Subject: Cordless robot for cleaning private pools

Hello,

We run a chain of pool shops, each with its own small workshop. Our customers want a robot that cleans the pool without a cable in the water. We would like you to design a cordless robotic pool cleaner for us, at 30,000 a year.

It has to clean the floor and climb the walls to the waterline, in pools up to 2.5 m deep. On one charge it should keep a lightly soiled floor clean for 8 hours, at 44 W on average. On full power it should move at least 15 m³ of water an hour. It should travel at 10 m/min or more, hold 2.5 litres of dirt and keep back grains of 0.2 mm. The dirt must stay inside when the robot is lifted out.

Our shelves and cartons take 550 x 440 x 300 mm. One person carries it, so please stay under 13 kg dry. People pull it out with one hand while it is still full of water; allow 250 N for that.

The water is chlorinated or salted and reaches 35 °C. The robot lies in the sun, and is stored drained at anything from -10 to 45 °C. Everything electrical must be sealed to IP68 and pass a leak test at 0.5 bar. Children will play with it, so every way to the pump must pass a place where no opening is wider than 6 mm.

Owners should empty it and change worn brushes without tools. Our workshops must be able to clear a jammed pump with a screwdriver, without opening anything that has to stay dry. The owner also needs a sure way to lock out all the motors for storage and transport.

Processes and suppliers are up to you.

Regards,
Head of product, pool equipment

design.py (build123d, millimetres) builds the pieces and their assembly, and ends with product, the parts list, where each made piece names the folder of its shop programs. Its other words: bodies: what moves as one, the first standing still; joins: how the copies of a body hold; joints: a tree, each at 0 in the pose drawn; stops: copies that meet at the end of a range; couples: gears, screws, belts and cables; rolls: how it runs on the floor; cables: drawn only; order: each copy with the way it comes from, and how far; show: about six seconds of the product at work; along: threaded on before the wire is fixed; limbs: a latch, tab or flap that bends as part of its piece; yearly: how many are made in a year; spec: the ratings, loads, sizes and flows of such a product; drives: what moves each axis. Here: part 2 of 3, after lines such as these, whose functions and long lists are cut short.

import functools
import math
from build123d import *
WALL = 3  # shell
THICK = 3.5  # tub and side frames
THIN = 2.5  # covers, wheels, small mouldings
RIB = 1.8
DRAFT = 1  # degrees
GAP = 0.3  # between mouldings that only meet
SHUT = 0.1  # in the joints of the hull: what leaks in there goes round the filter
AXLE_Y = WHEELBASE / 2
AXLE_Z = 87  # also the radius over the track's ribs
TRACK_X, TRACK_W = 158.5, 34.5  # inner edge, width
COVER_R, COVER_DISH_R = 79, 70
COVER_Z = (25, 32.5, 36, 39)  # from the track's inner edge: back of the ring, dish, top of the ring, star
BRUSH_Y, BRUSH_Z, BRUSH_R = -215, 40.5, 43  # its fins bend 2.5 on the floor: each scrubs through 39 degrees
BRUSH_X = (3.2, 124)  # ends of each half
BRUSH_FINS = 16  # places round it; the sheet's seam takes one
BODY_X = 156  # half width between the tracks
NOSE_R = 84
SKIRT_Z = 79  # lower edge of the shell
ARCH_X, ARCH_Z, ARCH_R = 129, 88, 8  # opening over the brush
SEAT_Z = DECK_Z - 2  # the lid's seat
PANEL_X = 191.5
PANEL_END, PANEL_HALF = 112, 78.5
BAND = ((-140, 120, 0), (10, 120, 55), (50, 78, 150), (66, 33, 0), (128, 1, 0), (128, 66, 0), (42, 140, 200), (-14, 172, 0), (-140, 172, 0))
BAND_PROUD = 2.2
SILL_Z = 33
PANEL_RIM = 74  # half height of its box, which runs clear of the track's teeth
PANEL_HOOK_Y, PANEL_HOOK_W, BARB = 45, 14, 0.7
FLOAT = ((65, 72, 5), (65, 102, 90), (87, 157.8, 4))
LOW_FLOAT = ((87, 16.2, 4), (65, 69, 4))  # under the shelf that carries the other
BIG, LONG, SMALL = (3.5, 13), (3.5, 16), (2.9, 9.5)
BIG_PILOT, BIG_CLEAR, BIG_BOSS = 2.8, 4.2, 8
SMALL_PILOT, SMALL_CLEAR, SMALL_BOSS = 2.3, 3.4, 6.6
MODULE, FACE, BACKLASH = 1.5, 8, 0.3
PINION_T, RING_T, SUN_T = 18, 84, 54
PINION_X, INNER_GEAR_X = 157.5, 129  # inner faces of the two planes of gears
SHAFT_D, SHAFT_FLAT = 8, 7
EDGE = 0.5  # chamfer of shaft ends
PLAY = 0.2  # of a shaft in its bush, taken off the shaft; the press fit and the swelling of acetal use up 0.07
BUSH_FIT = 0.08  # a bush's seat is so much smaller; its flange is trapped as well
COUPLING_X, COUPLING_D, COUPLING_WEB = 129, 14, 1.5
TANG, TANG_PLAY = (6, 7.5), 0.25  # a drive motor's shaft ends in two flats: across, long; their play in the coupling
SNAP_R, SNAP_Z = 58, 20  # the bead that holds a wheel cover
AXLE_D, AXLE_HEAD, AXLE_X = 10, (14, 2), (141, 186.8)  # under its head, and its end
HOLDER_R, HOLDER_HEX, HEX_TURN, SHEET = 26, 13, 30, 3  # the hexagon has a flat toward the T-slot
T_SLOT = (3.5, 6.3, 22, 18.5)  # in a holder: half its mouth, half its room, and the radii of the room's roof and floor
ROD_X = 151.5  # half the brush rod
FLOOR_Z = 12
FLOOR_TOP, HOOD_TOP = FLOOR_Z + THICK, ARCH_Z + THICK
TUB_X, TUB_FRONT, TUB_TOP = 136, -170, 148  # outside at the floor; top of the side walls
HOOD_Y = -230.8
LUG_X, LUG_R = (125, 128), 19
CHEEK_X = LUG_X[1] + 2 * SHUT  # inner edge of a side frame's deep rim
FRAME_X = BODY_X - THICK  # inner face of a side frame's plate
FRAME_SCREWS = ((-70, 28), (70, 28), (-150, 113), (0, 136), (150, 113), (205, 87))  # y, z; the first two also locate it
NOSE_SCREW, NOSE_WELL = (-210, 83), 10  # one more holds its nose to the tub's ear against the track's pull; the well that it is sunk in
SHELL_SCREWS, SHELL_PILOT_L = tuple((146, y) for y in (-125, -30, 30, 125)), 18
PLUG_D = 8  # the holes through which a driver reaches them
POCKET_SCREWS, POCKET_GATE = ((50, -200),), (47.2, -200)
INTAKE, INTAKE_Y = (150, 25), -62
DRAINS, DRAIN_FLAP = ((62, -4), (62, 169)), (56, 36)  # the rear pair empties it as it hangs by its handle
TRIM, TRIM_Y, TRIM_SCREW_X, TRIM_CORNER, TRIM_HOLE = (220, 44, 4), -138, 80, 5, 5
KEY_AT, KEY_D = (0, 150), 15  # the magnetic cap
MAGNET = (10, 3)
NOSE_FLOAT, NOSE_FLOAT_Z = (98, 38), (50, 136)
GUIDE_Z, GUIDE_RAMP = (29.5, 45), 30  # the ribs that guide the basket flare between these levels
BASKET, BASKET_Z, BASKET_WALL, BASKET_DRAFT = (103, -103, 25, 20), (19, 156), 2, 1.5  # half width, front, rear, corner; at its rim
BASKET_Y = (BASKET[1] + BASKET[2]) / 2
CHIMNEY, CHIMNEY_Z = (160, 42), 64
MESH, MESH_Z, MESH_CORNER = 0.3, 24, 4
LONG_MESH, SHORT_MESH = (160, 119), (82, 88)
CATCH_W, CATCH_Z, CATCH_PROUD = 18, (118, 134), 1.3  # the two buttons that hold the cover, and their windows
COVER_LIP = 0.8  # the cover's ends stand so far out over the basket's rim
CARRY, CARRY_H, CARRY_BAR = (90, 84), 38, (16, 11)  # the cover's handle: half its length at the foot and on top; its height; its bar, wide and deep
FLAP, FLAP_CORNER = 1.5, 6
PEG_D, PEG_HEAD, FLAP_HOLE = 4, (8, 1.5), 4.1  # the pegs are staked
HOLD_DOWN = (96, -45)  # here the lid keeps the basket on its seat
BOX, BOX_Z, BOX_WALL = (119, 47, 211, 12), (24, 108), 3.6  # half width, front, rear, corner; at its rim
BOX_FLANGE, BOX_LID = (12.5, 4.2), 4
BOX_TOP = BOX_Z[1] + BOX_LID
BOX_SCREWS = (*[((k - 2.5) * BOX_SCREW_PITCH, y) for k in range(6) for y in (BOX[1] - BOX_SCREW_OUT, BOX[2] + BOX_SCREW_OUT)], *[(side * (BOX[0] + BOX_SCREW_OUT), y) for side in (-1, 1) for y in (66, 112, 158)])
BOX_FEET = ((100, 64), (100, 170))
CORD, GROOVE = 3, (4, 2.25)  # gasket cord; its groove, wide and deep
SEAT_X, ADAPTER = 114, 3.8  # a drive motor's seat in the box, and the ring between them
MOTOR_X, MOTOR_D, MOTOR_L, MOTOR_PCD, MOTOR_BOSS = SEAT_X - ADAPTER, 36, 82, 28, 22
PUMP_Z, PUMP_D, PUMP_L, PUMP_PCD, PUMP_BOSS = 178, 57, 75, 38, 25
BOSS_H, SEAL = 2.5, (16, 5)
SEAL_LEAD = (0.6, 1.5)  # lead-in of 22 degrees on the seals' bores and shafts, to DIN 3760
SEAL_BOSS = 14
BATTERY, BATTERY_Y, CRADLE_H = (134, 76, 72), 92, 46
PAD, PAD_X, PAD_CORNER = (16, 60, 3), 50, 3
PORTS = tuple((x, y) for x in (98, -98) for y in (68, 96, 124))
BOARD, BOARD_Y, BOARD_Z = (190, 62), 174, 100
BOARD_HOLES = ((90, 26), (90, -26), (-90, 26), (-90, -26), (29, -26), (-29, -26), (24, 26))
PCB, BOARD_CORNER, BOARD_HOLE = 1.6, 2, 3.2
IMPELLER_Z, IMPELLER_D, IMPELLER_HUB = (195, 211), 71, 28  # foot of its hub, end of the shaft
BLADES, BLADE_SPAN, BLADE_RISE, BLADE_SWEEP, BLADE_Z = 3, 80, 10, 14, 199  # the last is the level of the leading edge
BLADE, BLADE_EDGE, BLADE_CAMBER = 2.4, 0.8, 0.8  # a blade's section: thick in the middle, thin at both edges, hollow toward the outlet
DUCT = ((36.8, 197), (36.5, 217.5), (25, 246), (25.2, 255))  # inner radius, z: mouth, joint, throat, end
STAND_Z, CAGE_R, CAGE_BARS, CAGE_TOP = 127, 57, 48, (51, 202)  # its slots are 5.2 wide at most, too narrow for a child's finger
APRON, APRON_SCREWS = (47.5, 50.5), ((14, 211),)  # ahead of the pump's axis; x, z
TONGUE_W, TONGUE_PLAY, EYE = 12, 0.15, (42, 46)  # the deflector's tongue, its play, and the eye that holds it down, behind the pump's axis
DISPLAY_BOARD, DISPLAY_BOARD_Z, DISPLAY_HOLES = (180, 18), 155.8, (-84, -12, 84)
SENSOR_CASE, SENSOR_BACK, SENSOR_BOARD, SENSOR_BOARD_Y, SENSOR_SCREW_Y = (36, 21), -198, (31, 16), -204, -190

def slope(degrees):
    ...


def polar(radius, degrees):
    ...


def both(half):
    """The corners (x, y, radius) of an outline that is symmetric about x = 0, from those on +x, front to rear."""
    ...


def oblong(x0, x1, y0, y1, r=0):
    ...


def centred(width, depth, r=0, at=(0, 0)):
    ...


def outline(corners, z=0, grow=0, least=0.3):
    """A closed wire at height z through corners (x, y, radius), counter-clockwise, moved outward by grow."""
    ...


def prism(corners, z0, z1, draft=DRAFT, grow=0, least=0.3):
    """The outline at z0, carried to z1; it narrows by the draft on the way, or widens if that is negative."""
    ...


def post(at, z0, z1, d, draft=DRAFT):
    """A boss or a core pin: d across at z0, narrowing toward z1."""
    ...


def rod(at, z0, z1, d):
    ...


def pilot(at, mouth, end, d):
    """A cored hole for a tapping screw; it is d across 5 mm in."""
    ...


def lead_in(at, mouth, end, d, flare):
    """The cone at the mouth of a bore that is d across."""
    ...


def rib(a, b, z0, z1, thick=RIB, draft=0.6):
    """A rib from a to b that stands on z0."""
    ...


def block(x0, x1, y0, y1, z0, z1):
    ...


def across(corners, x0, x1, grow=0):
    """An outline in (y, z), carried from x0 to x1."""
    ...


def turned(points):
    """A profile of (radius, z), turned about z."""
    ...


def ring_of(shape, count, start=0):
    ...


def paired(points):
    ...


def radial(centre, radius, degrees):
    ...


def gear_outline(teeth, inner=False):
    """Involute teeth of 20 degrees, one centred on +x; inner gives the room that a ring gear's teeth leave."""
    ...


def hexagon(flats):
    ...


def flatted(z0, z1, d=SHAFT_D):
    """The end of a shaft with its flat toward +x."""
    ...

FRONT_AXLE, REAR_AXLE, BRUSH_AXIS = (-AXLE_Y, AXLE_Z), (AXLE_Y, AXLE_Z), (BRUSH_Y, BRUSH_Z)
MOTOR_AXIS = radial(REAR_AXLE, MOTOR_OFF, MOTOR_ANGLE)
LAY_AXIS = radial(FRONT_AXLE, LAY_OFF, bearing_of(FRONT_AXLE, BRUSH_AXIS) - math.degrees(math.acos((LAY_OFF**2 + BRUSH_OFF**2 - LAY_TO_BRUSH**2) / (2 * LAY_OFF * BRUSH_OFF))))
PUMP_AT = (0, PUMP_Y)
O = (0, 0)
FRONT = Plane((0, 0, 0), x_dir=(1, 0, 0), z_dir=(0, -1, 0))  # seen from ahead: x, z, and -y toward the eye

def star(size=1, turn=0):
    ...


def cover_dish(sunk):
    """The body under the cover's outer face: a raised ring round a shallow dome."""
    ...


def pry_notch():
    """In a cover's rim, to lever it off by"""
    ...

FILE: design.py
def make_wheel_cover():
    _, dish, _, tip = COVER_Z
    wall, skirt = THIN, SNAP_R + 0.8
    with BuildPart() as cover:
        add([cover_dish(0), prism(star(), dish - 1, tip, 12, 1.3)])
        add(prism(star(0.52, -8), tip + 1, tip - 0.8, 15), mode=Mode.SUBTRACT)
        add([cover_dish(wall), prism(star(), dish - 3, tip - 2.7, 12, -0.4)], mode=Mode.SUBTRACT)
        # the skirt, whose bead snaps under the wheel's barbs and whose notches sit over the spokes
        band = turned([(skirt + 0.4, SNAP_Z - 5.5), (skirt + 1.6, SNAP_Z - 5.5), (skirt + 1.9, tip), (skirt - 0.25, tip), (skirt, SNAP_Z + 0.25), (skirt - 0.7, SNAP_Z - 0.45), (skirt - 0.7, SNAP_Z - 1.3)])
        band -= [slit for y in (13, -13) for slit in ring_of(rib((skirt - 5, y), (skirt + 3, y), SNAP_Z - 8, dish - wall - 0.3, 2.2), 6)]  # a spring tongue at each barb
        add(band & (rod(O, 0, dish - 1, 2 * COVER_R) + prism(star(), dish - 3, tip - 2, 12, 0.3)))
        add(ring_of(rib((skirt - 3, 0), (skirt + 3, 0), SNAP_Z - 8, SNAP_Z - 3.3, RIB + 0.4), 6, 30), mode=Mode.SUBTRACT)
        add(pry_notch(), mode=Mode.SUBTRACT)
    return cover.part


PRESSED_D = SHAFT_D - PLAY - 0.1
COUPLING_L = 2 * FACE + COUPLING_WEB


def gear_recess():
    return turned([(6.4, THIN), (9.3, THIN), (9.4, FACE + 1), (6.3, FACE + 1)])


def make_pinion():
    """On the pinion shafts and on both ends of the lay shafts."""
    with BuildPart() as pinion:
        with BuildSketch():
            add(gear_outline(PINION_T))
        extrude(amount=FACE)
        add([gear_recess(), flatted(-1, FACE + 1, PRESSED_D), lead_in(O, 0, EDGE, PRESSED_D, EDGE), lead_in(O, FACE, FACE - EDGE, PRESSED_D, EDGE)], mode=Mode.SUBTRACT)
    return pinion.part


def tang(z0, z1, play=0):
    """The end of a drive motor's shaft, with its two flats."""
    half = (TANG[0] + play) / 2
    return rod(O, z0, z1, SHAFT_D + play) & block(-half, half, -SHAFT_D, SHAFT_D, z0, z1)


def make_coupling():
    """Pressed on the pinion shaft, it slips over the motor's shaft with play. The pinion shaft rests there and in one bush, and tilts
    to suit 0.4 of offset between box and side frame"""
    with BuildPart() as sleeve:
        add([post(O, FACE, 0, COUPLING_D), post(O, FACE, COUPLING_L, COUPLING_D)])
        add([tang(-1, FACE, TANG_PLAY), flatted(COUPLING_L - FACE, COUPLING_L + 1, PRESSED_D), rod(O, 0, COUPLING_L, 4)], mode=Mode.SUBTRACT)
        add([lead_in(O, 0, 1, TANG[0] + TANG_PLAY, 1.5), lead_in(O, COUPLING_L, COUPLING_L - EDGE, PRESSED_D, EDGE)], mode=Mode.SUBTRACT)
    return sleeve.part


def make_brush_gear():
    """It turns on the brush rod, and its hexagon drives a holder."""
    neck = BRUSH_X[1] - INNER_GEAR_X
    with BuildPart() as gear:
        with BuildSketch():
            add(gear_outline(PINION_T))
        extrude(amount=FACE)
        add([post(O, 0, neck, 15.8), prism(hexagon(HOLDER_HEX), neck, neck - 15, 0.6)])
        add([gear_recess(), rod(O, 0, FACE + 1, SHAFT_D + 0.05), post(O, 0, neck - 16, SHAFT_D + 0.4, -0.6)], mode=Mode.SUBTRACT)
    return gear.part


BRUSH_L = BRUSH_X[1] - BRUSH_X[0]


def make_brush_holder():
    """A tube with a web in the middle, a hub, and the T-slot that the sheet's edges hook into."""
    middle, lean, (mouth, wide, roof_r, floor_r) = BRUSH_L / 2, 0.75, T_SLOT
    with BuildPart() as holder:
        for web, end in ((middle - 1.2, 0), (middle + 1.2, BRUSH_L)):
            past = end + math.copysign(1, end - middle)
            tube = post(O, middle, end, 2 * HOLDER_R, lean)
            room = post(O, web, past, 2 * HOLDER_R - 6.8, -lean) - prism(oblong(floor_r - 3.3, 30, -wide - 3.3, wide + 3.3, 3), web, past, lean) - post(O, web, past, 20.4 if end else 16.4, lean)
            room -= [Rot(Z=a) * rib((5, 0), (HOLDER_R, 0), web, past, 2.9, lean) for a in (90, 180, 270)]
            add(tube - room - prism(oblong(floor_r + 1, 30, -mouth, mouth), middle, past, -0.55) - prism(oblong(floor_r, roof_r, -wide, wide, 0.6), middle, past, -0.55))
        add([Rot(Z=HEX_TURN) * prism(hexagon(HOLDER_HEX - 0.04), BRUSH_L, middle + 1.2, 0.6), rod(O, -1, 7, 10 - BUSH_FIT), post(O, 7, middle + 2, 9.7, 0.6)], mode=Mode.SUBTRACT)
    return holder.part


def make_brush_sheet():
    """An open, finned sheet. It is wrapped round its holder where that stands in the robot, and its two hooked edges are pressed into the T-slot
    one after the other; a plain margin there takes the thumb."""
    inner, (mouth, wide, roof_r, floor_r) = HOLDER_R - 0.4, T_SLOT
    slit, leg, pitch = 0.8, mouth - 0.1, 360 / BRUSH_FINS
    edge = [(floor_r + 0.3, slit), (inner + 2, slit), (inner + 2, leg), (roof_r - 0.1, leg), (roof_r - 0.1, wide - 0.3), (roof_r - 1.3, wide - 0.3), (floor_r + 0.3, leg)]
    with BuildPart() as sheet:
        with BuildSketch():
            Circle(inner + SHEET)
            with PolarLocations(0, BRUSH_FINS - 1, pitch, 360 - pitch):
                Polygon((inner + 1, -1.2), (BRUSH_R, -0.6), (BRUSH_R, 0.6), (inner + 1, 1.2), align=None)
            Circle(inner, mode=Mode.SUBTRACT)
            Rectangle(BRUSH_R, 2 * slit, align=(Align.MIN, Align.CENTER), mode=Mode.SUBTRACT)
            Polygon(*edge, align=None)
            Polygon(*[(x, -y) for x, y in reversed(edge)], align=None)
        extrude(amount=BRUSH_L)
    return sheet.part


AXLE_L = AXLE_X[1] - AXLE_X[0]
AXLE_SEAT = TRACK_X - 0.5 - AXLE_X[0]
AXLE_TAP, AXLE_DRILL, AXLE_SINK = 12, (3.3, 16), 4.6  # M4: depth of the thread; the drill and its depth; countersink


def axle_profile():
    """Radius and z, from the outer end to the head: the journal, then the knurled seat that is pressed into the side frame."""
    journal, seat = (AXLE_D - PLAY) / 2, (AXLE_D + 0.08) / 2
    return [(journal - EDGE, AXLE_L), (journal, AXLE_L - EDGE), (journal, AXLE_SEAT), (seat, AXLE_SEAT - 0.5), (seat, 0), (AXLE_HEAD[0] / 2, 0), (AXLE_HEAD[0] / 2, -AXLE_HEAD[1])]


def make_axle():
    with BuildPart() as axle:
        add(turned([(0, AXLE_L), *axle_profile(), (0, -AXLE_HEAD[1])]))
        bore, tip = AXLE_DRILL[0] / 2, AXLE_L - AXLE_DRILL[1]
        add(turned([(0, tip), (bore, tip + 0.6), (bore, AXLE_L - AXLE_TAP), (2, AXLE_L - AXLE_TAP), (2, AXLE_L + 2 - AXLE_SINK / 2), (AXLE_SINK / 2, AXLE_L), (0, AXLE_L)]), mode=Mode.SUBTRACT)
    return axle.part


LAY_L = PINION_X + FACE - INNER_GEAR_X
PINION_SHAFT_X = COUPLING_X + COUPLING_L - FACE
PINION_SHAFT_L = PINION_X + FACE - PINION_SHAFT_X


def flatted_shaft(length):
    with BuildPart() as shaft:
        add(rod(O, 0, length, SHAFT_D - PLAY))
        chamfer(shaft.edges().filter_by(GeomType.CIRCLE), EDGE)
        add([block(SHAFT_FLAT - SHAFT_D / 2, 9, -9, 9, *ends) for ends in ((-1, FACE), (length - FACE, length + 1))], mode=Mode.SUBTRACT)
    return shaft.part


def make_lay_shaft():
    return flatted_shaft(LAY_L)


def make_pinion_shaft():
    return flatted_shaft(PINION_SHAFT_L)


def make_brush_rod():
    with BuildPart() as bar:
        add(rod(O, -ROD_X, ROD_X, SHAFT_D - PLAY))
        chamfer(bar.edges().filter_by(GeomType.CIRCLE), EDGE)
    return bar.part


# ======================================================================
# Side frames and side panels. x is the robot's y, y its z, and z its x
# ======================================================================
def frame_outline(radius):
    return oblong(-AXLE_Y - radius, AXLE_Y + radius, AXLE_Z - radius, AXLE_Z + radius, radius - 0.05)


def hook_slots(z0, z1):
    return [prism(centred(PANEL_HOOK_W + 1, 3, 0.3, (y, AXLE_Z + way * (PANEL_RIM - 1.5))), z0, z1, -DRAFT) for y in (PANEL_HOOK_Y, -PANEL_HOOK_Y) for way in (1, -1)]


LUG_END = INNER_GEAR_X + FACE + 1
FRAME_FOOT = FLOOR_Z - 4.5
GUIDE_FOOT = FRAME_FOOT + 8


def frame_body(sunk, short=0):
    """A side frame as a full body; it widens inward. `short` sets its upper half back, under the shell."""
    inner = CHEEK_X - sunk
    top = 200 if short else SKIRT_Z - SHUT + 9 * sunk
    return prism(frame_outline(NOSE_R - sunk - short), inner, BODY_X, 0.6) & prism(oblong(-300, 300, FRAME_FOOT + sunk, top), inner, BODY_X, 0.6)


def along_tub():
    """Here the frame's rim is shallow, and follows the tub's side: what leaks in there goes round the filter."""
    edge = lambda z: TUB_X + SHUT + (z - FLOOR_Z) * slope(DRAFT)
    return prism(oblong(TUB_FRONT - 1, 300, -20, 200), CHEEK_X - 20, TUB_X + 5, 3, 1) & across([(-30, 100, 0), (210, 100, 0), (210, edge(210), 0), (-30, edge(-30), 0)], -300, 400)


def driver_holes():
    return [Solid.make_cylinder(PLUG_D / 2, WALL + 2.5, Plane((y, FRAME_FOOT - 2, x), z_dir=(0, 1, 0))) for x, y in SHELL_SCREWS]


def make_side_frame_left():
    holes = [rod(at, 130, 170, AXLE_D) for at in (FRONT_AXLE, REAR_AXLE)] + [rod(at, 130, 170, 10 - BUSH_FIT) for at in (MOTOR_AXIS, LAY_AXIS)]
    holes += [lead_in(at, mouth, mouth + way * EDGE, d, 0.4) for at, mouth, way, d in (
        (FRONT_AXLE, AXLE_X[0], 1, AXLE_D), (REAR_AXLE, AXLE_X[0], 1, AXLE_D), (MOTOR_AXIS, BODY_X, -1, 10 - BUSH_FIT), (LAY_AXIS, BODY_X, -1, 10 - BUSH_FIT), (LAY_AXIS, LUG_END + 0.3, 1, 10 - BUSH_FIT))]
    inside = block(-300, 300, -20, 200, 100, FRAME_X)
    with BuildPart() as frame:
        add(frame_body(0, WALL + SHUT - (BODY_X - CHEEK_X) * slope(0.6)) - inside)
        # the rim: deep at the cheek, where it swells round the brush gear, and shallow along the tub
        rim = frame_body(0) + post(BRUSH_AXIS, CHEEK_X, LUG_END + THIN, 2 * LUG_R, 0.6) + post(BRUSH_AXIS, LUG_END, BODY_X, 12.8, 0.6)
        rim -= [frame_body(WALL) & inside, post(BRUSH_AXIS, LUG_END, CHEEK_X - 1, 2 * (LUG_R - THIN), -0.6), along_tub()]
        add(rim)
        # bosses and ribs
        add([post(at, FRAME_X, AXLE_X[0], 17, 0.6) + post(at, BODY_X, TRACK_X - 0.3, 16) for at in (FRONT_AXLE, REAR_AXLE)])
        add([post(MOTOR_AXIS, FRAME_X, BODY_X - 9, 15), post(LAY_AXIS, FRAME_X, LUG_END + 0.3, 15), post(BRUSH_AXIS, FRAME_X, LUG_END, 13.2, 0.6) & frame_body(WALL / 2)])
        ribs = [rib(radial(at, 7, a), radial(at, 68, a), FRAME_X, AXLE_X[0] + 1, 2.1) for at, angles in ((FRONT_AXLE, (60, 120, 165, 255, 300)), (REAR_AXLE, (60, 120, 25, 240, 280))) for a in angles]
        ribs += [rib((-AXLE_Y + 7, AXLE_Z), (AXLE_Y - 7, AXLE_Z), FRAME_X, AXLE_X[0] + 1, 2.1), *(rib((y, FRAME_FOOT + 2), (y, 140), FRAME_X, AXLE_X[0] + 3, 2.1) for y in (-90, -55, 55, 90)),
                 *(rib((-90, z), (90, z), FRAME_X, AXLE_X[0] + 3.5, 2.1) for z in (48, 120))]
        ribs += [rib((y + dy, GUIDE_FOOT), (y + dy, 140), FRAME_X, x - PLUG_D / 2 - 0.6, 2.1) for x, y in SHELL_SCREWS for dy in (-5.6, 0, 5.6)]  # with a fin of the tub they guide a shell screw and its driver
        driver_ways = [prism(centred(PLUG_D + 0.6, 300, 0, (y, AXLE_Z)), x + PLUG_D / 2 + GAP, 125, -DRAFT) for x, y in SHELL_SCREWS]
        add(Compound(ribs) & (prism(oblong(-300, 300, 0, TUB_TOP - 16), FRAME_X, 130) - driver_ways))
        add(post(NOSE_SCREW, FRAME_X, FRAME_X - NOSE_WELL, BIG_BOSS + 4.5))
        add([post(NOSE_SCREW, BODY_X - NOSE_WELL, BODY_X + 1, BIG_BOSS - 0.5, -DRAFT), rod(NOSE_SCREW, 130, BODY_X, BIG_CLEAR)], mode=Mode.SUBTRACT)
        # a round collar and a slotted one locate it on two of the tub's bosses
        slot = centred(BIG_BOSS + 2.2, BIG_BOSS + 0.2, BIG_BOSS / 2 - 0.5, FRAME_SCREWS[1])
        add([post(FRAME_SCREWS[0], FRAME_X, FRAME_X - 2.5, BIG_BOSS + 4), prism(slot, FRAME_X, FRAME_X - 2.5, DRAFT, 1.9)])
        add([post(FRAME_SCREWS[0], FRAME_X, FRAME_X - 3, BIG_BOSS + 0.2, -3), prism(slot, FRAME_X, FRAME_X - 3, -3)], mode=Mode.SUBTRACT)
        add([*holes, *driver_holes(), post(BRUSH_AXIS, ROD_X + 0.75, 130, SHAFT_D - PLAY + 0.06, -0.55), *(rod(at, FRAME_X, 170, BIG_CLEAR) for at in FRAME_SCREWS), *hook_slots(FRAME_X, 160)], mode=Mode.SUBTRACT)
    return frame.part


def make_side_frame_right():
    return mirror(make_side_frame_left(), Plane.XY)


PANEL_BACK = PANEL_X - THIN


def panel_box(sunk, z0, z1, draft):
    """The room between the two wheels and the track's runs."""
    body = prism(oblong(-92 + sunk, 92 - sunk, AXLE_Z - PANEL_RIM + sunk, AXLE_Z + PANEL_RIM - sunk), z0, z1, draft)
    return body - [post(at, z0, z1, 2 * (COVER_R + 2 + sunk), -draft) for at in (FRONT_AXLE, REAR_AXLE)]


def panel_face(z0, z1):
    face = prism(oblong(-PANEL_END, PANEL_END, AXLE_Z - PANEL_HALF, AXLE_Z + PANEL_HALF, 1), z0, z1)
    return face - [post(at, z0, z1, 2 * (COVER_R + 1.2), -DRAFT) for at in (FRONT_AXLE, REAR_AXLE)]


def panel_sill(sunk):
    """The ledge that slopes out along the panel's lower edge."""
    foot = AXLE_Z - PANEL_HALF + 1.8 * sunk
    return Plane.YZ * prism([(foot, PANEL_BACK - sunk, 0), (SILL_Z + 6 - 7 * sunk, PANEL_BACK - sunk, 0), (SILL_Z - 6 * sunk, PANEL_X - sunk, 0), (foot + 3, PANEL_X + 3.5 - sunk, 0), (foot + 0.1, PANEL_X + 3 - sunk, 0)], -130, 130, 0)


def make_side_panel_left():
    catch = FRAME_X - 0.15
    with BuildPart() as panel:
        add([block(-130, 130, 0, 180, PANEL_BACK, PANEL_X), prism(BAND, PANEL_X - 0.5, PANEL_X + BAND_PROUD, 20), panel_sill(0)])
        add(panel_face(PANEL_BACK, PANEL_X + 5), mode=Mode.INTERSECT)
        hollow = prism(BAND, PANEL_BACK - 0.5, PANEL_BACK + BAND_PROUD, 20, -2) + across([(16, PANEL_BACK - 0.5, 0), (30, PANEL_BACK - 0.5, 0), (16, PANEL_BACK + 2.4, 0)], -130, 60)
        add(hollow & panel_box(3, PANEL_BACK - 1, PANEL_X + 5, DRAFT), mode=Mode.SUBTRACT)
        # the box that holds the float and stands on the side frame, and its four hooks
        add(panel_box(0, PANEL_BACK, BODY_X, 0.6) - panel_box(2.4, PANEL_BACK, BODY_X - 1, -0.6))
        add(rib((-FLOAT[0][0], FLOAT[0][1] - 1.4), (FLOAT[0][0], FLOAT[0][1] - 1.4), PANEL_BACK + 2.3, BODY_X + 8, 2.1))
        for y in (PANEL_HOOK_Y, -PANEL_HOOK_Y):
            for way in (1, -1):
                hook = [(-2, BODY_X + 1), (-1.9, catch - 3.5), (-0.9, catch - 3.5), (BARB, catch - 0.7), (BARB, catch), (-0.36, catch), (-0.36, BODY_X + 1)]
                add(across([(AXLE_Z + way * (PANEL_RIM + v), w, 0) for v, w in hook][::way], y - PANEL_HOOK_W / 2, y + PANEL_HOOK_W / 2))
    return panel.part


def make_side_panel_right():
    return mirror(make_side_panel_left(), Plane.XY)


def make_nose_float():
    """It brings the centre of buoyancy forward, over the centre of mass. It sticks to the tub's front wall."""
    wide, thick = NOSE_FLOAT
    with BuildPart() as foam:
        add(prism(oblong(-wide / 2, wide / 2, 0, thick, 4), 0, NOSE_FLOAT_Z[1] - NOSE_FLOAT_Z[0], -DRAFT))
    return foam.part


def make_low_float():
    """Closed-cell foam in the lower half of each side panel, with room for the heads of two frame screws."""
    with BuildPart() as foam:
        add(prism(both(LOW_FLOAT), 0, PANEL_BACK - BODY_X - 0.5))
        fillet(foam.edges().group_by(Axis.Z)[-1], 3)
        add([rod(at, -1, 3, 8) for at in FRAME_SCREWS[:2]], mode=Mode.SUBTRACT)
    return foam.part


def make_float():
    """Closed-cell foam, high in each side panel."""
    with BuildPart() as foam:
        add(prism(both(FLOAT), 0, PANEL_BACK - BODY_X - 0.5))
        fillet(foam.edges().group_by(Axis.Z)[-1], 3)
    return foam.part


# ======================================================================
# Chassis tub and filter basket
# ======================================================================
def tub_sides(sunk):
    return prism(both([(LUG_X[0] - 4, TUB_FRONT, 0), (TUB_X, TUB_FRONT + 0.5, 0), (TUB_X, 300, 0)]), FLOOR_Z, 200, -DRAFT, -sunk)


def tub_body(sunk):
    """The flat floor and the round stern, between the front wall and the side walls."""
    r = NOSE_R - sunk
    stern = across([(-250, AXLE_Z - r, 0), (AXLE_Y + r, AXLE_Z - r, r), (AXLE_Y + r, 200, 0), (-250, 200, 0)], -160, 160)
    return stern & tub_sides(sunk) & block(-200, 200, -300, 300, FLOOR_Z + sunk, 200)


def tub_lug(side):
    """The ear in front of the tub that closes the room of the brush gears."""
    low, back = BRUSH_Z - LUG_R, TUB_FRONT + 1.5
    ear = across([(BRUSH_Y - LUG_R, low, LUG_R - 0.5), (-205, low, 0), (-186, FLOOR_Z, 0), (back, FLOOR_Z, 0), (back, ARCH_Z + 1, 0), (HOOD_Y, ARCH_Z + 1, 0), (HOOD_Y, 62, 0), (BRUSH_Y - LUG_R, 54, 0)], side * 120, side * LUG_X[1])
    return ear - between_lugs()


def between_lugs():
    return prism(oblong(-LUG_X[0], LUG_X[0], -300, -100), ARCH_Z + 2, 0, -0.6)


def sideways(side, at, x0, x1, d, draft=0):
    """A boss or hole along x, at (y, z)."""
    return Plane.YZ * post(at, side * x0, side * x1, d, draft)


def intake(z0, z1, grow, draft):
    return prism(centred(*INTAKE, 8, (0, INTAKE_Y)), z0, z1, draft, grow)


DRAIN_HOLES = [(x, 6 - DRAIN_FLAP[1] / 2) for x in (-18, 18)]


def drain_pegs():
    return [(x + dx, y + dy) for x, y in paired(DRAINS) for dx, dy in DRAIN_HOLES]


def peg(at, z, way):
    """A peg that holds a flap, with the head that staking gives it."""
    wide, high = PEG_HEAD
    return rod(at, z, z + way * FLAP, PEG_D) + rod(at, z + way * FLAP, z + way * (FLAP + high), wide)


def shell_tab(side, x, y):
    """A ledge for a screw of the shell, on two gussets."""
    ends = side * (TUB_X + 1), side * (x + 6)
    tab = Plane.YZ * (prism(oblong(y - 8.2, y + 8.2, TUB_TOP - 15, TUB_TOP + 1), *ends, 0.6) - prism(oblong(y - 5.8, y + 5.8, 100, TUB_TOP - WALL - 0.1), *ends, -0.6))
    return tab & Plane.XZ * prism([(side * u, v, 0) for u, v in ((TUB_X, TUB_TOP - 15), (x + 8, TUB_TOP - WALL), (x + 8, TUB_TOP), (TUB_X, TUB_TOP))][::side], -y - 9, -y + 9, 0)


def make_chassis_tub():
    floor, hood = FLOOR_TOP, HOOD_TOP
    clear = NOSE_R - WALL - 1.5
    flanks = across([(-172, 60, 0), (AXLE_Y + clear + 0.9, 60, 0), (AXLE_Y + clear, AXLE_Z + 12, 60), (AXLE_Y + 48, TUB_TOP, 0), (-168, TUB_TOP, 0), (-172, hood, 0)], -160, 160)
    with BuildPart() as tub:
        add(tub_body(0) - tub_body(THICK))
        add(block(-200, 200, -300, 300, 0, SKIRT_Z - GAP) + block(-200, 200, -300, TUB_FRONT + 6, 0, hood) + (flanks - tub_sides(THICK) - prism(oblong(-TUB_X + THICK, TUB_X - THICK, -300, 0), FLOOR_Z, 200, -DRAFT)), mode=Mode.INTERSECT)
        # the hood over the brush, its two ears, and the centre support, which is notched for the rod
        add([prism(oblong(-LUG_X[1], LUG_X[1], HOOD_Y, TUB_FRONT), ARCH_Z, hood, 0), tub_lug(1), tub_lug(-1), rib((0, HOOD_Y), (0, TUB_FRONT), ARCH_Z, BRUSH_Z - 9, 4.2)])
        notch = SHAFT_D / 2 + 0.2
        add([across([(BRUSH_Y - notch - 0.3, 20, 0), (BRUSH_Y + notch + 0.3, 20, 0), (BRUSH_Y + notch, BRUSH_Z + notch, notch - 0.1), (BRUSH_Y - notch, BRUSH_Z + notch, notch - 0.1)], -4, 4),
             *(sideways(side, BRUSH_AXIS, LUG_X[0] - 1, 140, 16.6) for side in (1, -1)), *(rod(at, ARCH_Z - 1, hood + 1, BIG_CLEAR) for at in paired(POCKET_SCREWS))], mode=Mode.SUBTRACT)
        add(rod(POCKET_GATE, hood - 0.7, hood + 1, 3.6), mode=Mode.SUBTRACT)  # room for what is left of the handle pocket's gate
        # the side walls: bosses for the frames, tabs for the shell with cups that centre its bosses, fins that guide its screws, slots for the couplings
        for side in (1, -1):
            add([sideways(side, at, FRAME_X, TUB_X - 0.2 + (at[1] - FLOOR_Z) * slope(DRAFT) - 1, BIG_BOSS, -DRAFT) for at in FRAME_SCREWS])
            add([Plane.YZ * pilot(at, side * FRAME_X, side * (TUB_X + 2.5), BIG_PILOT) for at in FRAME_SCREWS], mode=Mode.SUBTRACT)
            add(sideways(side, NOSE_SCREW, FRAME_X - NOSE_WELL, LUG_X[1] - 1, BIG_BOSS, -DRAFT))
            add(Plane.YZ * pilot(NOSE_SCREW, side * (FRAME_X - NOSE_WELL), side * (LUG_X[1] + 0.5), BIG_PILOT), mode=Mode.SUBTRACT)
            for x, y in SHELL_SCREWS:
                cup = turned([(BIG_BOSS / 2 + 0.1, -0.5), (5.7, -0.5), (5.6, 2), (4.7, 2), (BIG_BOSS / 2 + 0.1, 0.6)])
                add([shell_tab(side, x, y), Pos(side * x, y, TUB_TOP) * cup, Plane.YZ * rib((y, GUIDE_FOOT), (y, TUB_TOP - 9), side * (TUB_X - 1), side * (x - PLUG_D / 2 - GAP), 2.1)])
        add([rod(at, TUB_TOP - WALL - 1, TUB_TOP + 1, BIG_CLEAR) for at in paired(SHELL_SCREWS)], mode=Mode.SUBTRACT)
        y, z = MOTOR_AXIS
        slot = COUPLING_D / 2 + 1
        add(across([(y - slot, z - slot, slot - 0.5), (y + slot, z - slot, slot - 0.5), (y + slot + 1.5, 160, 0), (y - slot - 1.5, 160, 0)], -160, 160), mode=Mode.SUBTRACT)
        # the floor: intake, ribs that carry and guide the basket, drains, bosses of the trim weight, the magnetic cap's socket
        half, front, rear, _ = BASKET
        foot = (BASKET_Z[1] - BASKET_Z[0]) * slope(BASKET_DRAFT) - 0.6
        add([intake(floor, BASKET_Z[0] + 6, 2.2, DRAFT), post(KEY_AT, floor, 22.5, KEY_D + 4.6), *(post(at, floor, floor + 9, BIG_BOSS + 0.4) for at in paired([(TRIM_SCREW_X, TRIM_Y)]))])
        add([rib((x, front + 6), (x, rear - 6), floor, BASKET_Z[0]) for x in (-92, 92)] + [rib((-TUB_X + 2, y), (TUB_X - 2, y), floor, BASKET_Z[0] - 0.5) for y in (-92, -32, 34)])
        add([rib((-TUB_X + 2, y), (TUB_X - 2, y), floor, floor + 8) for y in (TRIM_Y - 16, TRIM_Y + 16)] + [rib((x, TUB_FRONT + 2), (x, TRIM_Y + 16), floor, floor + 7.5) for x in (-100, -50, 0, 50, 100)])
        guides = [rib((side * (half - foot), y), (side * (TUB_X - 1.5), y), floor, GUIDE_Z[1], 2.1) for side in (1, -1) for y in (-72, -6)]
        guides += [rib((x, a), (x, b), floor, GUIDE_Z[1], 2.1) for x in (-60, 60) for a, b in ((front + foot - 10.5, front + foot), (rear - foot, rear - foot + 10.5))]
        add(Compound(guides) - prism(oblong(foot - half, half - foot, front + foot, rear - foot), GUIDE_Z[0], GUIDE_Z[1] + 1, -GUIDE_RAMP))
        # a round collar and a slotted one locate the motor box by its rear feet
        collars = [centred(BIG_BOSS + 0.2 + longer, BIG_BOSS + 0.2, BIG_BOSS / 2, at) for at, longer in zip(paired(BOX_FEET[1:]), (0, 2))]
        add([prism(plan, floor, floor + 3, DRAFT, 2) - prism(plan, floor, floor + 3.5, -10) for plan in collars])
        seat = centred(CHIMNEY[0] + 3, CHIMNEY[1] + 3, 11.5, (0, INTAKE_Y))  # the basket stands on this ring, which shuts the way round its mesh
        add(prism(seat, floor, BASKET_Z[0], DRAFT, 1.1) - prism(seat, floor, BASKET_Z[0] + 1, -DRAFT, -1.1))
        add([rib((x, TUB_FRONT + 1), (x, 184), FLOOR_Z, FRAME_FOOT + 1.5, 2.2) for x in (TUB_X - 1.2, 1.2 - TUB_X)])  # lips against the side frames
        add([peg(at, FLOOR_Z, -1) for at in drain_pegs()])
        drains = [prism(centred(12, 16, 3, (x + dx, y + 5)), FLOOR_Z - 1, floor + 1, 0) for x, y in paired(DRAINS) for dx in (-16, 0, 16)]
        add([intake(FLOOR_Z - 1, BASKET_Z[0] + 7, 0.2, DRAFT), rod(KEY_AT, FLOOR_Z - 1, 21, KEY_D), *drains, *(rod(at, FLOOR_Z - 1, floor + 1, BIG_CLEAR) for at in paired(BOX_FEET)),
             *(pilot(at, floor + 9, floor - 1.5, BIG_PILOT) for at in paired([(TRIM_SCREW_X, TRIM_Y)]))], mode=Mode.SUBTRACT)
    return tub.part


def make_trim_weight():
    with BuildPart() as plate:
        with BuildSketch():
            RectangleRounded(*TRIM[:2], TRIM_CORNER)
            with Locations(*paired([(TRIM_SCREW_X, 0)])):
                Circle(TRIM_HOLE / 2, mode=Mode.SUBTRACT)
        extrude(amount=TRIM[2])
    return plate.part


def flap(size, holes):
    with BuildPart() as sheet:
        with BuildSketch():
            RectangleRounded(*size, FLAP_CORNER)
            with Locations(*holes):
                Circle(FLAP_HOLE / 2, mode=Mode.SUBTRACT)
        extrude(amount=FLAP)
    return sheet.part


INTAKE_FLAP, INTAKE_HOLES = (CHIMNEY[0] - 4, CHIMNEY[1] - 2), [(x, -CHIMNEY[1] / 2 + 6) for x in (-60, 0, 60)]
INTAKE_PEGS = [(x, INTAKE_Y + y) for x, y in INTAKE_HOLES]


def make_drain_flap():
    return flap(DRAIN_FLAP, DRAIN_HOLES)


def make_intake_flap():
    return flap(INTAKE_FLAP, INTAKE_HOLES)


def make_magnetic_cap():
    """A soft plug that holds a magnet under the reed switch, which shuts the robot off. One thin bead grips in the socket, and a tab pulls it out.
    z = 0 lies on the tub's underside."""
    plug, seat = KEY_D / 2 - 0.2, MAGNET[0] / 2
    with BuildPart() as cap:
        add(turned([(0, -2.5), (11, -2.5), (12, -1.5), (12, 0), (plug, 0), (plug, 1.5), (plug + 0.45, 2.1), (plug + 0.45, 2.7), (plug, 3.5), (plug - 0.1, 7), (plug - 0.7, 8.5), (seat + 0.2, 8.5), (seat - 0.2, 8), (seat - 0.2, 5), (4.3, 5), (4.2, 0), (0, 0)]))
        add(prism(centred(20, 3, 1.4), -2, -10.5))
    return cap.part


def basket_body(sunk):
    half, front, rear, corner = BASKET
    return prism(oblong(-half, half, front, rear, corner), BASKET_Z[1], BASKET_Z[0] + sunk, BASKET_DRAFT, -sunk)


def chimney(sunk):
    return prism(centred(*CHIMNEY, 10, (0, INTAKE_Y)), BASKET_Z[0], CHIMNEY_Z - sunk, DRAFT, -sunk)


def basket_walls():
    """A plane on the inside of each wall at the rim, looking inward, and the size of the mesh there."""
    half, front, rear, _ = BASKET
    spots = (((0, front + BASKET_WALL), (0, 1), LONG_MESH), ((0, rear - BASKET_WALL), (0, -1), LONG_MESH), ((half - BASKET_WALL, BASKET_Y), (-1, 0), SHORT_MESH), ((BASKET_WALL - half, BASKET_Y), (1, 0), SHORT_MESH))
    return [(Plane((*at, BASKET_Z[1]), x_dir=(-way[1], way[0], 0), z_dir=(*way, slope(BASKET_DRAFT))), size) for at, way, size in spots]


def mesh_places():
    """Each mesh lies on the mould's core, so it ends up flush with the inside of its wall."""
    return [wall.location * Pos(0, MESH_Z + high / 2 - BASKET_Z[1], -MESH) for wall, (_, high) in basket_walls()]


def meshes():
    return [place * mesh_panel(size) for place, (_, size) in zip(mesh_places(), basket_walls())]


def make_filter_basket():
    """A frame that is moulded over its four meshes."""
    low = MESH_Z + 4 - BASKET_Z[1]
    with BuildPart() as basket:
        add(basket_body(0) - basket_body(BASKET_WALL) + chimney(0))
        add([chimney(BASKET_WALL), prism(centred(CHIMNEY[0] - 12, CHIMNEY[1] - 16, 6, (0, INTAKE_Y + 3.5)), CHIMNEY_Z - 3, CHIMNEY_Z + 1, 0)], mode=Mode.SUBTRACT)
        add([peg(at, CHIMNEY_Z, 1) for at in INTAKE_PEGS])
        for wall, (wide, high) in basket_walls():
            columns = round(wide / 40)
            pitch, tall = (wide - 3) / columns, (high - 13) / 2
            windows = [centred(pitch - 5, tall, 4, ((k - (columns - 1) / 2) * pitch, low + y)) for k in range(columns) for y in (tall / 2, 1.5 * tall + 5)]
            catches = [oblong(-CATCH_W / 2 - 0.5, CATCH_W / 2 + 0.5, CATCH_Z[0] - BASKET_Z[1], CATCH_Z[1] - BASKET_Z[1], 0.4)] if columns == 2 else []
            add([*(wall * prism(corners, 0.5, -3, -4) for corners in windows), *(wall * prism(corners, 0.5, -3, -2.1) for corners in catches)], mode=Mode.SUBTRACT)
        add(meshes(), mode=Mode.SUBTRACT)
    return basket.part


def mesh_panel(size):
    with BuildPart() as mesh:
        with BuildSketch():
            RectangleRounded(*size, MESH_CORNER)
        extrude(amount=MESH)
    return mesh.part


def make_long_filter_mesh():
    return mesh_panel(LONG_MESH)


def make_short_filter_mesh():
    return mesh_panel(SHORT_MESH)


COVER_TOP, CATCH_TOP = BASKET_Z[1] + BASKET_WALL, CATCH_Z[1] - 0.1


def inside_basket(z):
    """Half the basket's clear length at that height."""
    return BASKET[0] - BASKET_WALL - (BASKET_Z[1] - z) * slope(BASKET_DRAFT)


def cover_windows():
    """Through these the mould reaches the tops of the cover's two buttons."""
    inner, high = inside_basket(CATCH_TOP) - 0.3, COVER_TOP + 1 - CATCH_TOP
    plan = lambda side, deeper, wider: oblong(*sorted((side * (inner - deeper), side * (BASKET[0] + 3 + wider))), BASKET_Y - CATCH_W / 2 - wider, BASKET_Y + CATCH_W / 2 + wider)
    return [Solid.make_loft([outline(plan(side, 0, 0), CATCH_TOP), outline(plan(side, high * slope(0.55), high * slope(3.5)), CATCH_TOP + high)], ruled=True) for side in (1, -1)]


def carry_arch(sunk, y0, y1, draft):
    """The handle's outline, or one that lies `sunk` inside it, carried from y0 to y1."""
    foot, top = CARRY
    return Plane.XZ * prism(both([(foot, COVER_TOP - 20, 0), (top, COVER_TOP + CARRY_H, 16)]), -y0, -y1, draft, -sunk)

def make_basket_cover():
    """Its handle carries the basket by two buttons on long leaves. They reach 3.3 through the basket's end walls, and a fingertip presses each in with 15 N."""
    half, front, rear, corner = BASKET
    top, plan, (wide, deep) = BASKET_Z[1], oblong(-half, half, front, rear, corner), CARRY_BAR
    tip, leaf = CATCH_Z[0] - 3, CATCH_W / 2 + 3
    face = lambda z: inside_basket(z) - 0.25
    with BuildPart() as cover:
        # the handle, of I-section
        for end in (BASKET_Y + wide / 2, BASKET_Y - wide / 2):
            web = BASKET_Y + math.copysign(1, end - BASKET_Y)
            add(carry_arch(0, BASKET_Y, end, DRAFT) - carry_arch(deep, BASKET_Y, end, -DRAFT) - (carry_arch(2.1, web, end, -DRAFT) - carry_arch(deep - 2.1, web, end, DRAFT)))
        split(bisect_by=Plane.XY.offset(COVER_TOP - 0.5))
        skirt = prism(plan, top, top - 6, BASKET_DRAFT, -BASKET_WALL - 0.3) - prism(plan, top, top - 7, -DRAFT, -BASKET_WALL - 2.2)
        add([prism(oblong(-half - COVER_LIP, half + COVER_LIP, front, rear, corner), top, COVER_TOP), skirt - prism(centred(300, 2 * leaf + 4, 0, (0, BASKET_Y)), top, top - 7, -DRAFT)])
        add([rib((x, BASKET_Y - 14), (x, BASKET_Y + 14), COVER_TOP, SEAT_Z - GAP, 1.6) for x, _ in paired([HOLD_DOWN])])  # they meet the lid's webs either way round
        proud = inside_basket(CATCH_TOP) + BASKET_WALL + CATCH_PROUD
        button = [(face(tip) - 0.5, CATCH_TOP), (face(tip) - 0.5, CATCH_Z[0] + 1), (face(CATCH_Z[0]), CATCH_Z[0] + 1), (proud - 0.1, CATCH_TOP - 6), (proud, CATCH_TOP)]
        for side in (1, -1):
            spring = Solid.make_loft([outline(oblong(*sorted((side * (face(z) - thick), side * face(z))), BASKET_Y - w, BASKET_Y + w), z) for z, thick, w in ((top, 2.55, leaf), (tip, 1.1, leaf - 0.4))], ruled=True)
            add([spring, Plane.XZ * prism([(side * u, v, 0) for u, v in button][::side], -BASKET_Y - CATCH_W / 2 + 0.1, -BASKET_Y + CATCH_W / 2 - 0.1, 0)])
        add(cover_windows(), mode=Mode.SUBTRACT)
    return cover.part


# ======================================================================
# Motor box and pump
# ======================================================================
BOX_PLAN = oblong(-BOX[0], BOX[0], BOX[1], BOX[2], BOX[3])
BOX_FLOOR = BOX_Z[0] + BOX_WALL
MOTOR_PAD_X = SEAT_X + 4.4
CORD_OUT = 0.5  # the gasket's middle line, outside the wall


def bolt_circle(centre, pcd):
    return [radial(centre, pcd / 2, 45 + 90 * k) for k in range(4)]


def box_body(sunk):
    bevel = across([(0, BOX_Z[0], 0), (BOX[2] - 17, BOX_Z[0], 0), (BOX[2] + 13, BOX_Z[0] + 30, 0), (BOX[2] + 13, 130, 0), (0, 130, 0)], -150, 150, -sunk)
    return prism(BOX_PLAN, BOX_Z[1], BOX_Z[0] - 1, DRAFT, -sunk) & bevel


def motor_holes(side):
    mouth, (flare, deep) = SEAT_X + SEAL_BOSS, SEAL_LEAD
    return [sideways(side, MOTOR_AXIS, SEAT_X - 0.5, 135, SEAL[0]) + Plane.YZ * lead_in(MOTOR_AXIS, side * mouth, side * (mouth - deep), SEAL[0], flare),
            *(sideways(side, at, SEAT_X - 0.5, 135, 3.4) for at in bolt_circle(MOTOR_AXIS, MOTOR_PCD))]


def make_motor_box():
    rim, (out, thick) = BOX_Z[1], BOX_FLANGE
    (y, z), feet = MOTOR_AXIS, FLOOR_TOP
    long, wide, _ = BATTERY
    with BuildPart() as box:
        add([box_body(0), prism(BOX_PLAN, rim, rim - thick, DRAFT, out), *(post(at, rim - 1, rim - 12.5, BIG_BOSS) for at in BOX_SCREWS), *(post(at, BOX_Z[0], feet, BIG_BOSS + 0.2) for at in paired(BOX_FEET))])
        add([rib((x, BOX[1] + 3), (x, BOX[2] - 20), BOX_Z[0], feet + 2, 2) for x in (-70, -25, 25, 70)] + [rib((-BOX[0] + 3, v), (BOX[0] - 3, v), BOX_Z[0], feet + 2.5, 2) for v in (85, 125, 185)])
        add(box_body(BOX_WALL), mode=Mode.SUBTRACT)
        add(prism(BOX_PLAN, rim - GROOVE[1], rim + 1, -3, CORD_OUT + GROOVE[0] / 2) - prism(BOX_PLAN, rim - GROOVE[1], rim + 1, 3, CORD_OUT - GROOVE[0] / 2), mode=Mode.SUBTRACT)
        add([*(pilot(at, rim, rim - 10.3, BIG_PILOT) for at in BOX_SCREWS), *(pilot(at, feet, feet + 10.1, BIG_PILOT) for at in paired(BOX_FEET))], mode=Mode.SUBTRACT)
        # each drive motor: a square seat inside, a pad for its screws outside, and the bore of its two lip seals
        for side in (1, -1):
            seat = block(side * SEAT_X, side * (SEAT_X + 2), y - 14, y + 14, z - 13, z + 13)
            add([seat, prism(centred(2, 28, 0, (side * (SEAT_X + 1), y)), z - 13, BOX_FLOOR - 1, -0.55) & box_body(1)])
            add([sideways(side, MOTOR_AXIS, SEAT_X + 1.5, MOTOR_PAD_X, 36), sideways(side, MOTOR_AXIS, MOTOR_PAD_X, SEAT_X + SEAL_BOSS, 21, DRAFT)])
            add(motor_holes(side), mode=Mode.SUBTRACT)
        # the battery's cradle: three walls that are tied to the box's front, with gussets, so that a drop presses the cells on a flat face
        x, back, level = long / 2 + 1.6, BATTERY_Y + wide / 2 + 1.6, BOX_FLOOR + CRADLE_H
        cradle = [rib((-x - 1.3, back), (x + 1.3, back), BOX_FLOOR, level, 2.6), *(rib((u, BOX[1] + 2.5), (u, back), BOX_FLOOR, level, 2.5) for u in (x, -x))]
        cradle += [rib((u, BOX[1] + 2.5), (u, BATTERY_Y - wide / 2 - 0.3), BOX_FLOOR, level, 2.3) for u in range(-50, 51, 20)]
        gussets = Compound([rib((u, back), (u, back + 15), BOX_FLOOR, level, 2.3) for u in range(-60, 61, 30)])
        add([*cradle, gussets & across([(back - 1, BOX_FLOOR, 0), (back + 14, BOX_FLOOR, 0), (back + 2.5, level - 1, 0), (back - 1, level - 1, 0)], -x, x)])
        saddles = [rib((side * (MOTOR_X - MOTOR_L + 14), y - 15), (side * (MOTOR_X - MOTOR_L + 14), y + 7), BOX_FLOOR, z - 14, 2.2) for side in (1, -1)]
        add(Compound(saddles) - sideways(1, MOTOR_AXIS, -MOTOR_X, MOTOR_X, MOTOR_D + 0.4))
    return box.part


def make_motor_adapter():
    """It takes a gear motor's centring boss and centres it in the bore of the lip seals. z = 0 lies on the motor."""
    with BuildPart() as ring:
        add(turned([(MOTOR_BOSS / 2 + 0.05, 0), (MOTOR_D / 2, 0), (MOTOR_D / 2 - 0.1, ADAPTER), (SEAL[0] / 2 - 0.05, ADAPTER), (SEAL[0] / 2 - 0.05, ADAPTER + BOSS_H - 0.5), (SEAL[0] / 2 - 0.5, ADAPTER + BOSS_H),
                    (5.1, ADAPTER + BOSS_H), (5, BOSS_H + 0.1), (MOTOR_BOSS / 2 + 0.05, BOSS_H + 0.1)]))
        add(prism(centred(30, 30), 0, 10), mode=Mode.INTERSECT)
        add([rod(at, -1, ADAPTER + 1, 3.4) for at in bolt_circle(O, MOTOR_PCD)], mode=Mode.SUBTRACT)
    return ring.part


def make_box_gasket():
    """Round cord, drawn unsqueezed."""
    path = outline(BOX_PLAN, 0, CORD_OUT)
    with BuildPart() as gasket:
        with BuildSketch(Plane(path @ 0, z_dir=path % 0)):
            Circle(CORD / 2)
        sweep(path=path)
    return gasket.part


TURRET_TOP = PUMP_Z + BOX_LID
BATTERY_TOP = BOX_FLOOR + BATTERY[2]
CAGE_SCREWS = bolt_circle(PUMP_AT, 2 * CAGE_R + 20)


def turret(sunk):
    """Its side is thinner than its top: the pump motor's heat leaves through it."""
    return post(PUMP_AT, BOX_Z[1] - sunk, TURRET_TOP - sunk, PUMP_D + 9.6 - 1.4 * sunk)


def make_box_lid():
    under, (half, front, rear, _) = BOX_Z[1], BOX
    stands, hangers = CAGE_SCREWS, [(-x, BOARD_Y + y) for x, y in BOARD_HOLES]
    with BuildPart() as lid:
        add([prism(BOX_PLAN, under, BOX_TOP, DRAFT, BOX_FLANGE[0]), turret(0), post(PUMP_AT, TURRET_TOP, TURRET_TOP + 1.8, PUMP_BOSS + 4.4), post(PUMP_AT, TURRET_TOP, PUMP_Z + SEAL_BOSS, 21)])
        # ribs against 2.5 m of water and the leak test's 0.5 bar; they also shut the way under the cage
        add([rib((x, front + 2), (x, rear - 2), BOX_TOP, STAND_Z - 1, 2.3) for x, _ in paired([(20, 0), stands[0], (78, 0)])])
        add([rib((-half + 2, y), (half - 2, y), BOX_TOP, STAND_Z - 1.5, 2.3) for y in (stands[2][1], stands[0][1], 178)])
        add([post(at, BOX_TOP, STAND_Z, BIG_BOSS) for at in stands] + [post(at, under, BOARD_Z, SMALL_BOSS) for at in hangers])
        # a lip that locates it in the box, and the ribs that press the battery's pads
        add(prism(BOX_PLAN, under, under - 2.5, 3, -BOX_WALL - GAP) - prism(BOX_PLAN, under, under - 3, -3, -BOX_WALL - 2.2))
        add([rib((side * PAD_X + dx, BATTERY_Y - 28), (side * PAD_X + dx, BATTERY_Y + 28), under, BATTERY_TOP + 0.7 * PAD[2], 2.1) for side in (1, -1) for dx in (-4, 4)])
        add([turret(BOX_LID), rod(PUMP_AT, PUMP_Z - 1, PUMP_Z + BOSS_H + 0.1, PUMP_BOSS + 0.1), rod(PUMP_AT, PUMP_Z, PUMP_Z + 20, SEAL[0]), *(rod(at, PUMP_Z - 1, TURRET_TOP + 1, 4.5) for at in bolt_circle(PUMP_AT, PUMP_PCD))], mode=Mode.SUBTRACT)
        add(lead_in(PUMP_AT, PUMP_Z + SEAL_BOSS, PUMP_Z + SEAL_BOSS - SEAL_LEAD[1], SEAL[0], SEAL_LEAD[0]), mode=Mode.SUBTRACT)
        add([*(rod(at, under - 1, BOX_TOP + 1, BIG_CLEAR) for at in BOX_SCREWS), *(rod(at, under - 1, BOX_TOP + 1, 12.2) for at in PORTS),
             *(pilot(at, STAND_Z, BOX_TOP, BIG_PILOT) for at in stands), *(pilot(at, BOARD_Z, BOARD_Z + 8.7, SMALL_PILOT) for at in hangers)], mode=Mode.SUBTRACT)
    return lid.part


def make_battery_pad():
    with BuildPart() as pad:
        with BuildSketch():
            RectangleRounded(*PAD[:2], PAD_CORNER)
        extrude(amount=PAD[2])
    return pad.part


def blade_face(inner, outer, level=0, more=0):
    """A cambered screw surface whose tip is swept back: a blade's underside at level -1, its top at 1. It runs `more` degrees past both edges."""
    back = lambda r: BLADE_SWEEP * ((r - IMPELLER_HUB / 2) / (IMPELLER_D - IMPELLER_HUB) * 2) ** 2
    belly = lambda f: 4 * f * (1 - f)
    height = lambda f: BLADE_Z + BLADE_RISE * f - BLADE_CAMBER * belly(f) + level * (BLADE_EDGE + (BLADE - BLADE_EDGE) * belly(f)) / 2
    radii = [inner + (outer - inner) * k / 4 for k in range(5)]
    angles = [(BLADE_SPAN + 2 * more) * k / 8 - more for k in range(9)]
    return Face.make_surface_from_array_of_points([[Vector(*polar(r, back(r) + a), height(a / BLADE_SPAN)) for a in angles] for r in radii], tol=0.005)


def make_impeller():
    foot, end = IMPELLER_Z
    hub = IMPELLER_HUB / 2
    with BuildPart() as impeller:
        add(turned([(hub - 2.2, foot), (hub, foot), (hub - 0.3, end), (hub - 2.5, end + THIN), (2.2, end + THIN), (2.2, end), (0.1, end), (0.1, foot), (6.4, foot), (6.6, end), (hub - 2.7, end)]))
        low, top = (blade_face(hub - 1, IMPELLER_D / 2, level) for level in (-1, 1))
        add(ring_of(Solid(Shell([low, top, *map(Face.make_surface_from_curves, low.edges(), top.edges())])), BLADES))
        under = Solid.extrude(blade_face(hub - 1.5, hub + 1, 0, -1), (0, 0, -25)) & post(O, foot, end, IMPELLER_HUB + 0.1, -0.75)
        add(ring_of(under, BLADES))  # under each blade the hub tapers the other way, for the mould's core
        add([post(O, foot, end, SHAFT_D + 0.48, 0.6) - prism(oblong(SHAFT_FLAT - SHAFT_D / 2, 9, -9, 9), end, end - FACE, 0.6)], mode=Mode.SUBTRACT)
    return impeller.part


def make_deflector():
    """The nozzle and its vanes. It lies on the inflow ring with its tongue in the ring's eye, and slides out forward when the two screws in its apron are out."""
    _, joint, throat, end = DUCT
    (near, far), (screw_x, screw_z), foot = APRON, APRON_SCREWS[0], joint[1]
    plan = oblong(-screw_x - 7, screw_x + 7, -far, -near, 1)
    with BuildPart() as duct:
        add(turned([(joint[0] + THIN, foot), (throat[0] + THIN, throat[1]), (throat[0] + THIN - 0.15, end[1]), end, throat, joint]))
        vanes = Compound(ring_of(rib((4, 0), (joint[0], 0), throat[1], foot + 4, 2.2), 4)) & turned([(0, foot), *[(r + 1, z) for r, z in DUCT[1:]], (0, end[1])])
        # the vanes' hub is closed on top, and shuts the way through the grille's hub
        add([vanes, turned([(0, end[1] - 2.2), (3.4, end[1] - 2.2), (3.8, foot + 4), (5.6, foot + 4), (5.9, throat[1]), (5.7, end[1]), (0, end[1])])])
        passage = turned([(0, foot - 1), (joint[0] + 1, foot - 1), (joint[0], foot + 3), (0, foot + 3)])
        shelf = prism(oblong(-screw_x - 7, screw_x + 7, -far, -20, 1), foot, foot + THIN, DRAFT, 0.06) - passage
        gussets = Compound([rib((x, -near), (x, -24), foot + 1, foot + 20, 1.7) for x in (screw_x + 3, -screw_x - 3)]) & across([(-far, foot, 0), (-20, foot, 0), (-20, foot + 18, 0), (-far, foot + THIN, 0)], -30, 30)
        add([shelf, prism(plan, foot, screw_z - 4.5, 0.52, 0.06), gussets - turned([(0, foot), *[(r + 1, z) for r, z in (joint, throat)], (0, throat[1])])])
        tongue = prism(oblong(-TONGUE_W / 2, TONGUE_W / 2, 20, EYE[1] + 2, 1), foot, foot + THIN + 1) - passage
        add(tongue & across([(20, foot, 0), (EYE[1] + 5, foot, 0), (EYE[1] - 1, foot + THIN, 0), (20, foot + THIN, 0)], -TONGUE_W, TONGUE_W))  # its tip is a ramp
        add([FRONT * prism([(x - BIG_CLEAR / 2 - 0.2, z - 6, 0), (x + BIG_CLEAR / 2 + 0.2, z - 6, 0), (x + 2, z + 2, 1.9), (x - 2, z + 2, 1.9)], near - 1, far + 1, 0) for x, z in paired(APRON_SCREWS)], mode=Mode.SUBTRACT)
    return duct.part


def cage_room():
    """The room inside the bars: a pyramid with a face for each."""
    polygon = lambda r, z: outline([(*polar(r / math.cos(math.pi / CAGE_BARS), 360 * k / CAGE_BARS), 0) for k in range(CAGE_BARS)], z)
    return Solid.make_loft([polygon(CAGE_R + 0.7, STAND_Z - 1), polygon(*CAGE_TOP)], ruled=True)


EYE_Z = DUCT[1][1] + THIN + TONGUE_PLAY


def eye_window():
    """The opening of the eye, which the mould's core reaches through the flange."""
    half = TONGUE_W / 2 + GAP
    return prism(oblong(-half, half, EYE[0] - 0.1, EYE[1] + 0.1), EYE_Z, CAGE_TOP[1] - 1, -3)


def make_inflow_ring():
    """The guide ring round the impeller, on a cage that keeps fingers out."""
    (wide, low), (mouth, joint) = CAGE_TOP, DUCT[:2]
    outer = mouth[0] + THIN
    with BuildPart() as cage:
        bars = Compound(ring_of(rib((wide - 2, 0), (CAGE_R + 6, 0), STAND_Z + 1, low + THIN, 3), CAGE_BARS, 180 / CAGE_BARS))
        add((bars & turned([(0, STAND_Z), (CAGE_R + 4.5, STAND_Z), (wide + 3.5, low + 3), (0, low + 3)])) - cage_room())
        add([rod(O, STAND_Z, STAND_Z + 3, 2 * CAGE_R + 10) - cage_room(),
             turned([(mouth[0] + 1.1, mouth[1]), (outer - 0.2, mouth[1]), (outer, low), (wide - GAP, low), (wide - GAP, low + THIN), (outer, low + THIN), (joint[0] + THIN, joint[1]), joint, (mouth[0], mouth[1] + 2)])])
        add(ring_of(prism(oblong(CAGE_R + 3, CAGE_R + 15, -5, 5, 2), STAND_Z, STAND_Z + 3, 0) - rod((CAGE_R + 10, 0), STAND_Z - 1, STAND_Z + 4, BIG_CLEAR), 4, 45))
        add([FRONT * post(at, APRON[0], 30, BIG_BOSS - 0.4, -DRAFT) - rod(O, low, joint[1], 2 * outer - THIN) for at in paired(APRON_SCREWS)])
        add([FRONT * pilot(at, APRON[0], APRON[0] - 10.7, BIG_PILOT) for at in paired(APRON_SCREWS)], mode=Mode.SUBTRACT)
        # the eye, whose legs are tied to the ring: the pump's pressure lifts the deflector
        leg = TONGUE_W / 2 + GAP + WALL
        add(prism(oblong(-leg, leg, *EYE, 0.5), EYE_Z + THIN, low + 1, -DRAFT))
        add([rib((x, joint[0]), (x, EYE[0] + 1), low + 1, joint[1] - 1) - rod(O, low, joint[1], 2 * outer - THIN) for x in (leg - 1, 1 - leg)])
        add(eye_window(), mode=Mode.SUBTRACT)
    return cage.part


# ======================================================================
# Boards, bare
# ======================================================================
def bare_board(size, holes):
    with BuildPart() as board:
        with BuildSketch():
            RectangleRounded(*size, BOARD_CORNER)
            if holes:
                with Locations(*holes):
                    Circle(BOARD_HOLE / 2, mode=Mode.SUBTRACT)
        extrude(amount=PCB)
    return board.part


def make_main_board():
    return bare_board(BOARD, BOARD_HOLES)


def make_display_board():
    return bare_board(DISPLAY_BOARD, [(x, 0) for x in DISPLAY_HOLES])


def make_sensor_board():
    return bare_board(SENSOR_BOARD, [])


# ======================================================================
# Bought parts, to their sizes
# ======================================================================
def pan_screw(d, length, head, high, point):
    """ISO 7045 and ISO 7049: a pan head with a cross recess."""
    tip = [(0, -length), (0.1 * d, -length), (d / 2, 0.8 * d - length)] if point else [(0, -length), (0.39 * d, -length), (d / 2, 0.12 * d - length)]
    with BuildPart() as screw:
        add(turned([*tip, (d / 2, 0), (head / 2, 0), (head / 2, 0.52 * high), (0.43 * head, 0.82 * high), (0.31 * head, high), (0, high)]))
        add([Rot(Z=a) * prism(centred(0.55 * head, 0.22 * d), high + 0.1, 0.35 * high, 4) for a in (0, 90)], mode=Mode.SUBTRACT)
    return screw.part


def make_big_screw():
    return pan_screw(*BIG, 6.6, 2.9, True)


def make_long_screw():
    return pan_screw(*LONG, 6.6, 2.9, True)


def make_small_screw():
    return pan_screw(*SMALL, 5.5, 2.4, True)


def make_m3_screw():
    return pan_screw(3, 14, 5.6, 2.4, False)


def make_m4_screw():
    return pan_screw(4, 10, 8, 3.1, False)


def tube(bore, outside, z0, z1):
    with BuildPart() as part:
        add(rod(O, z0, z1, outside))
        add(rod(O, z0, z1, bore), mode=Mode.SUBTRACT)
    return part.part


def make_axle_washer():
    return tube(4.3, 12, 0, 1)
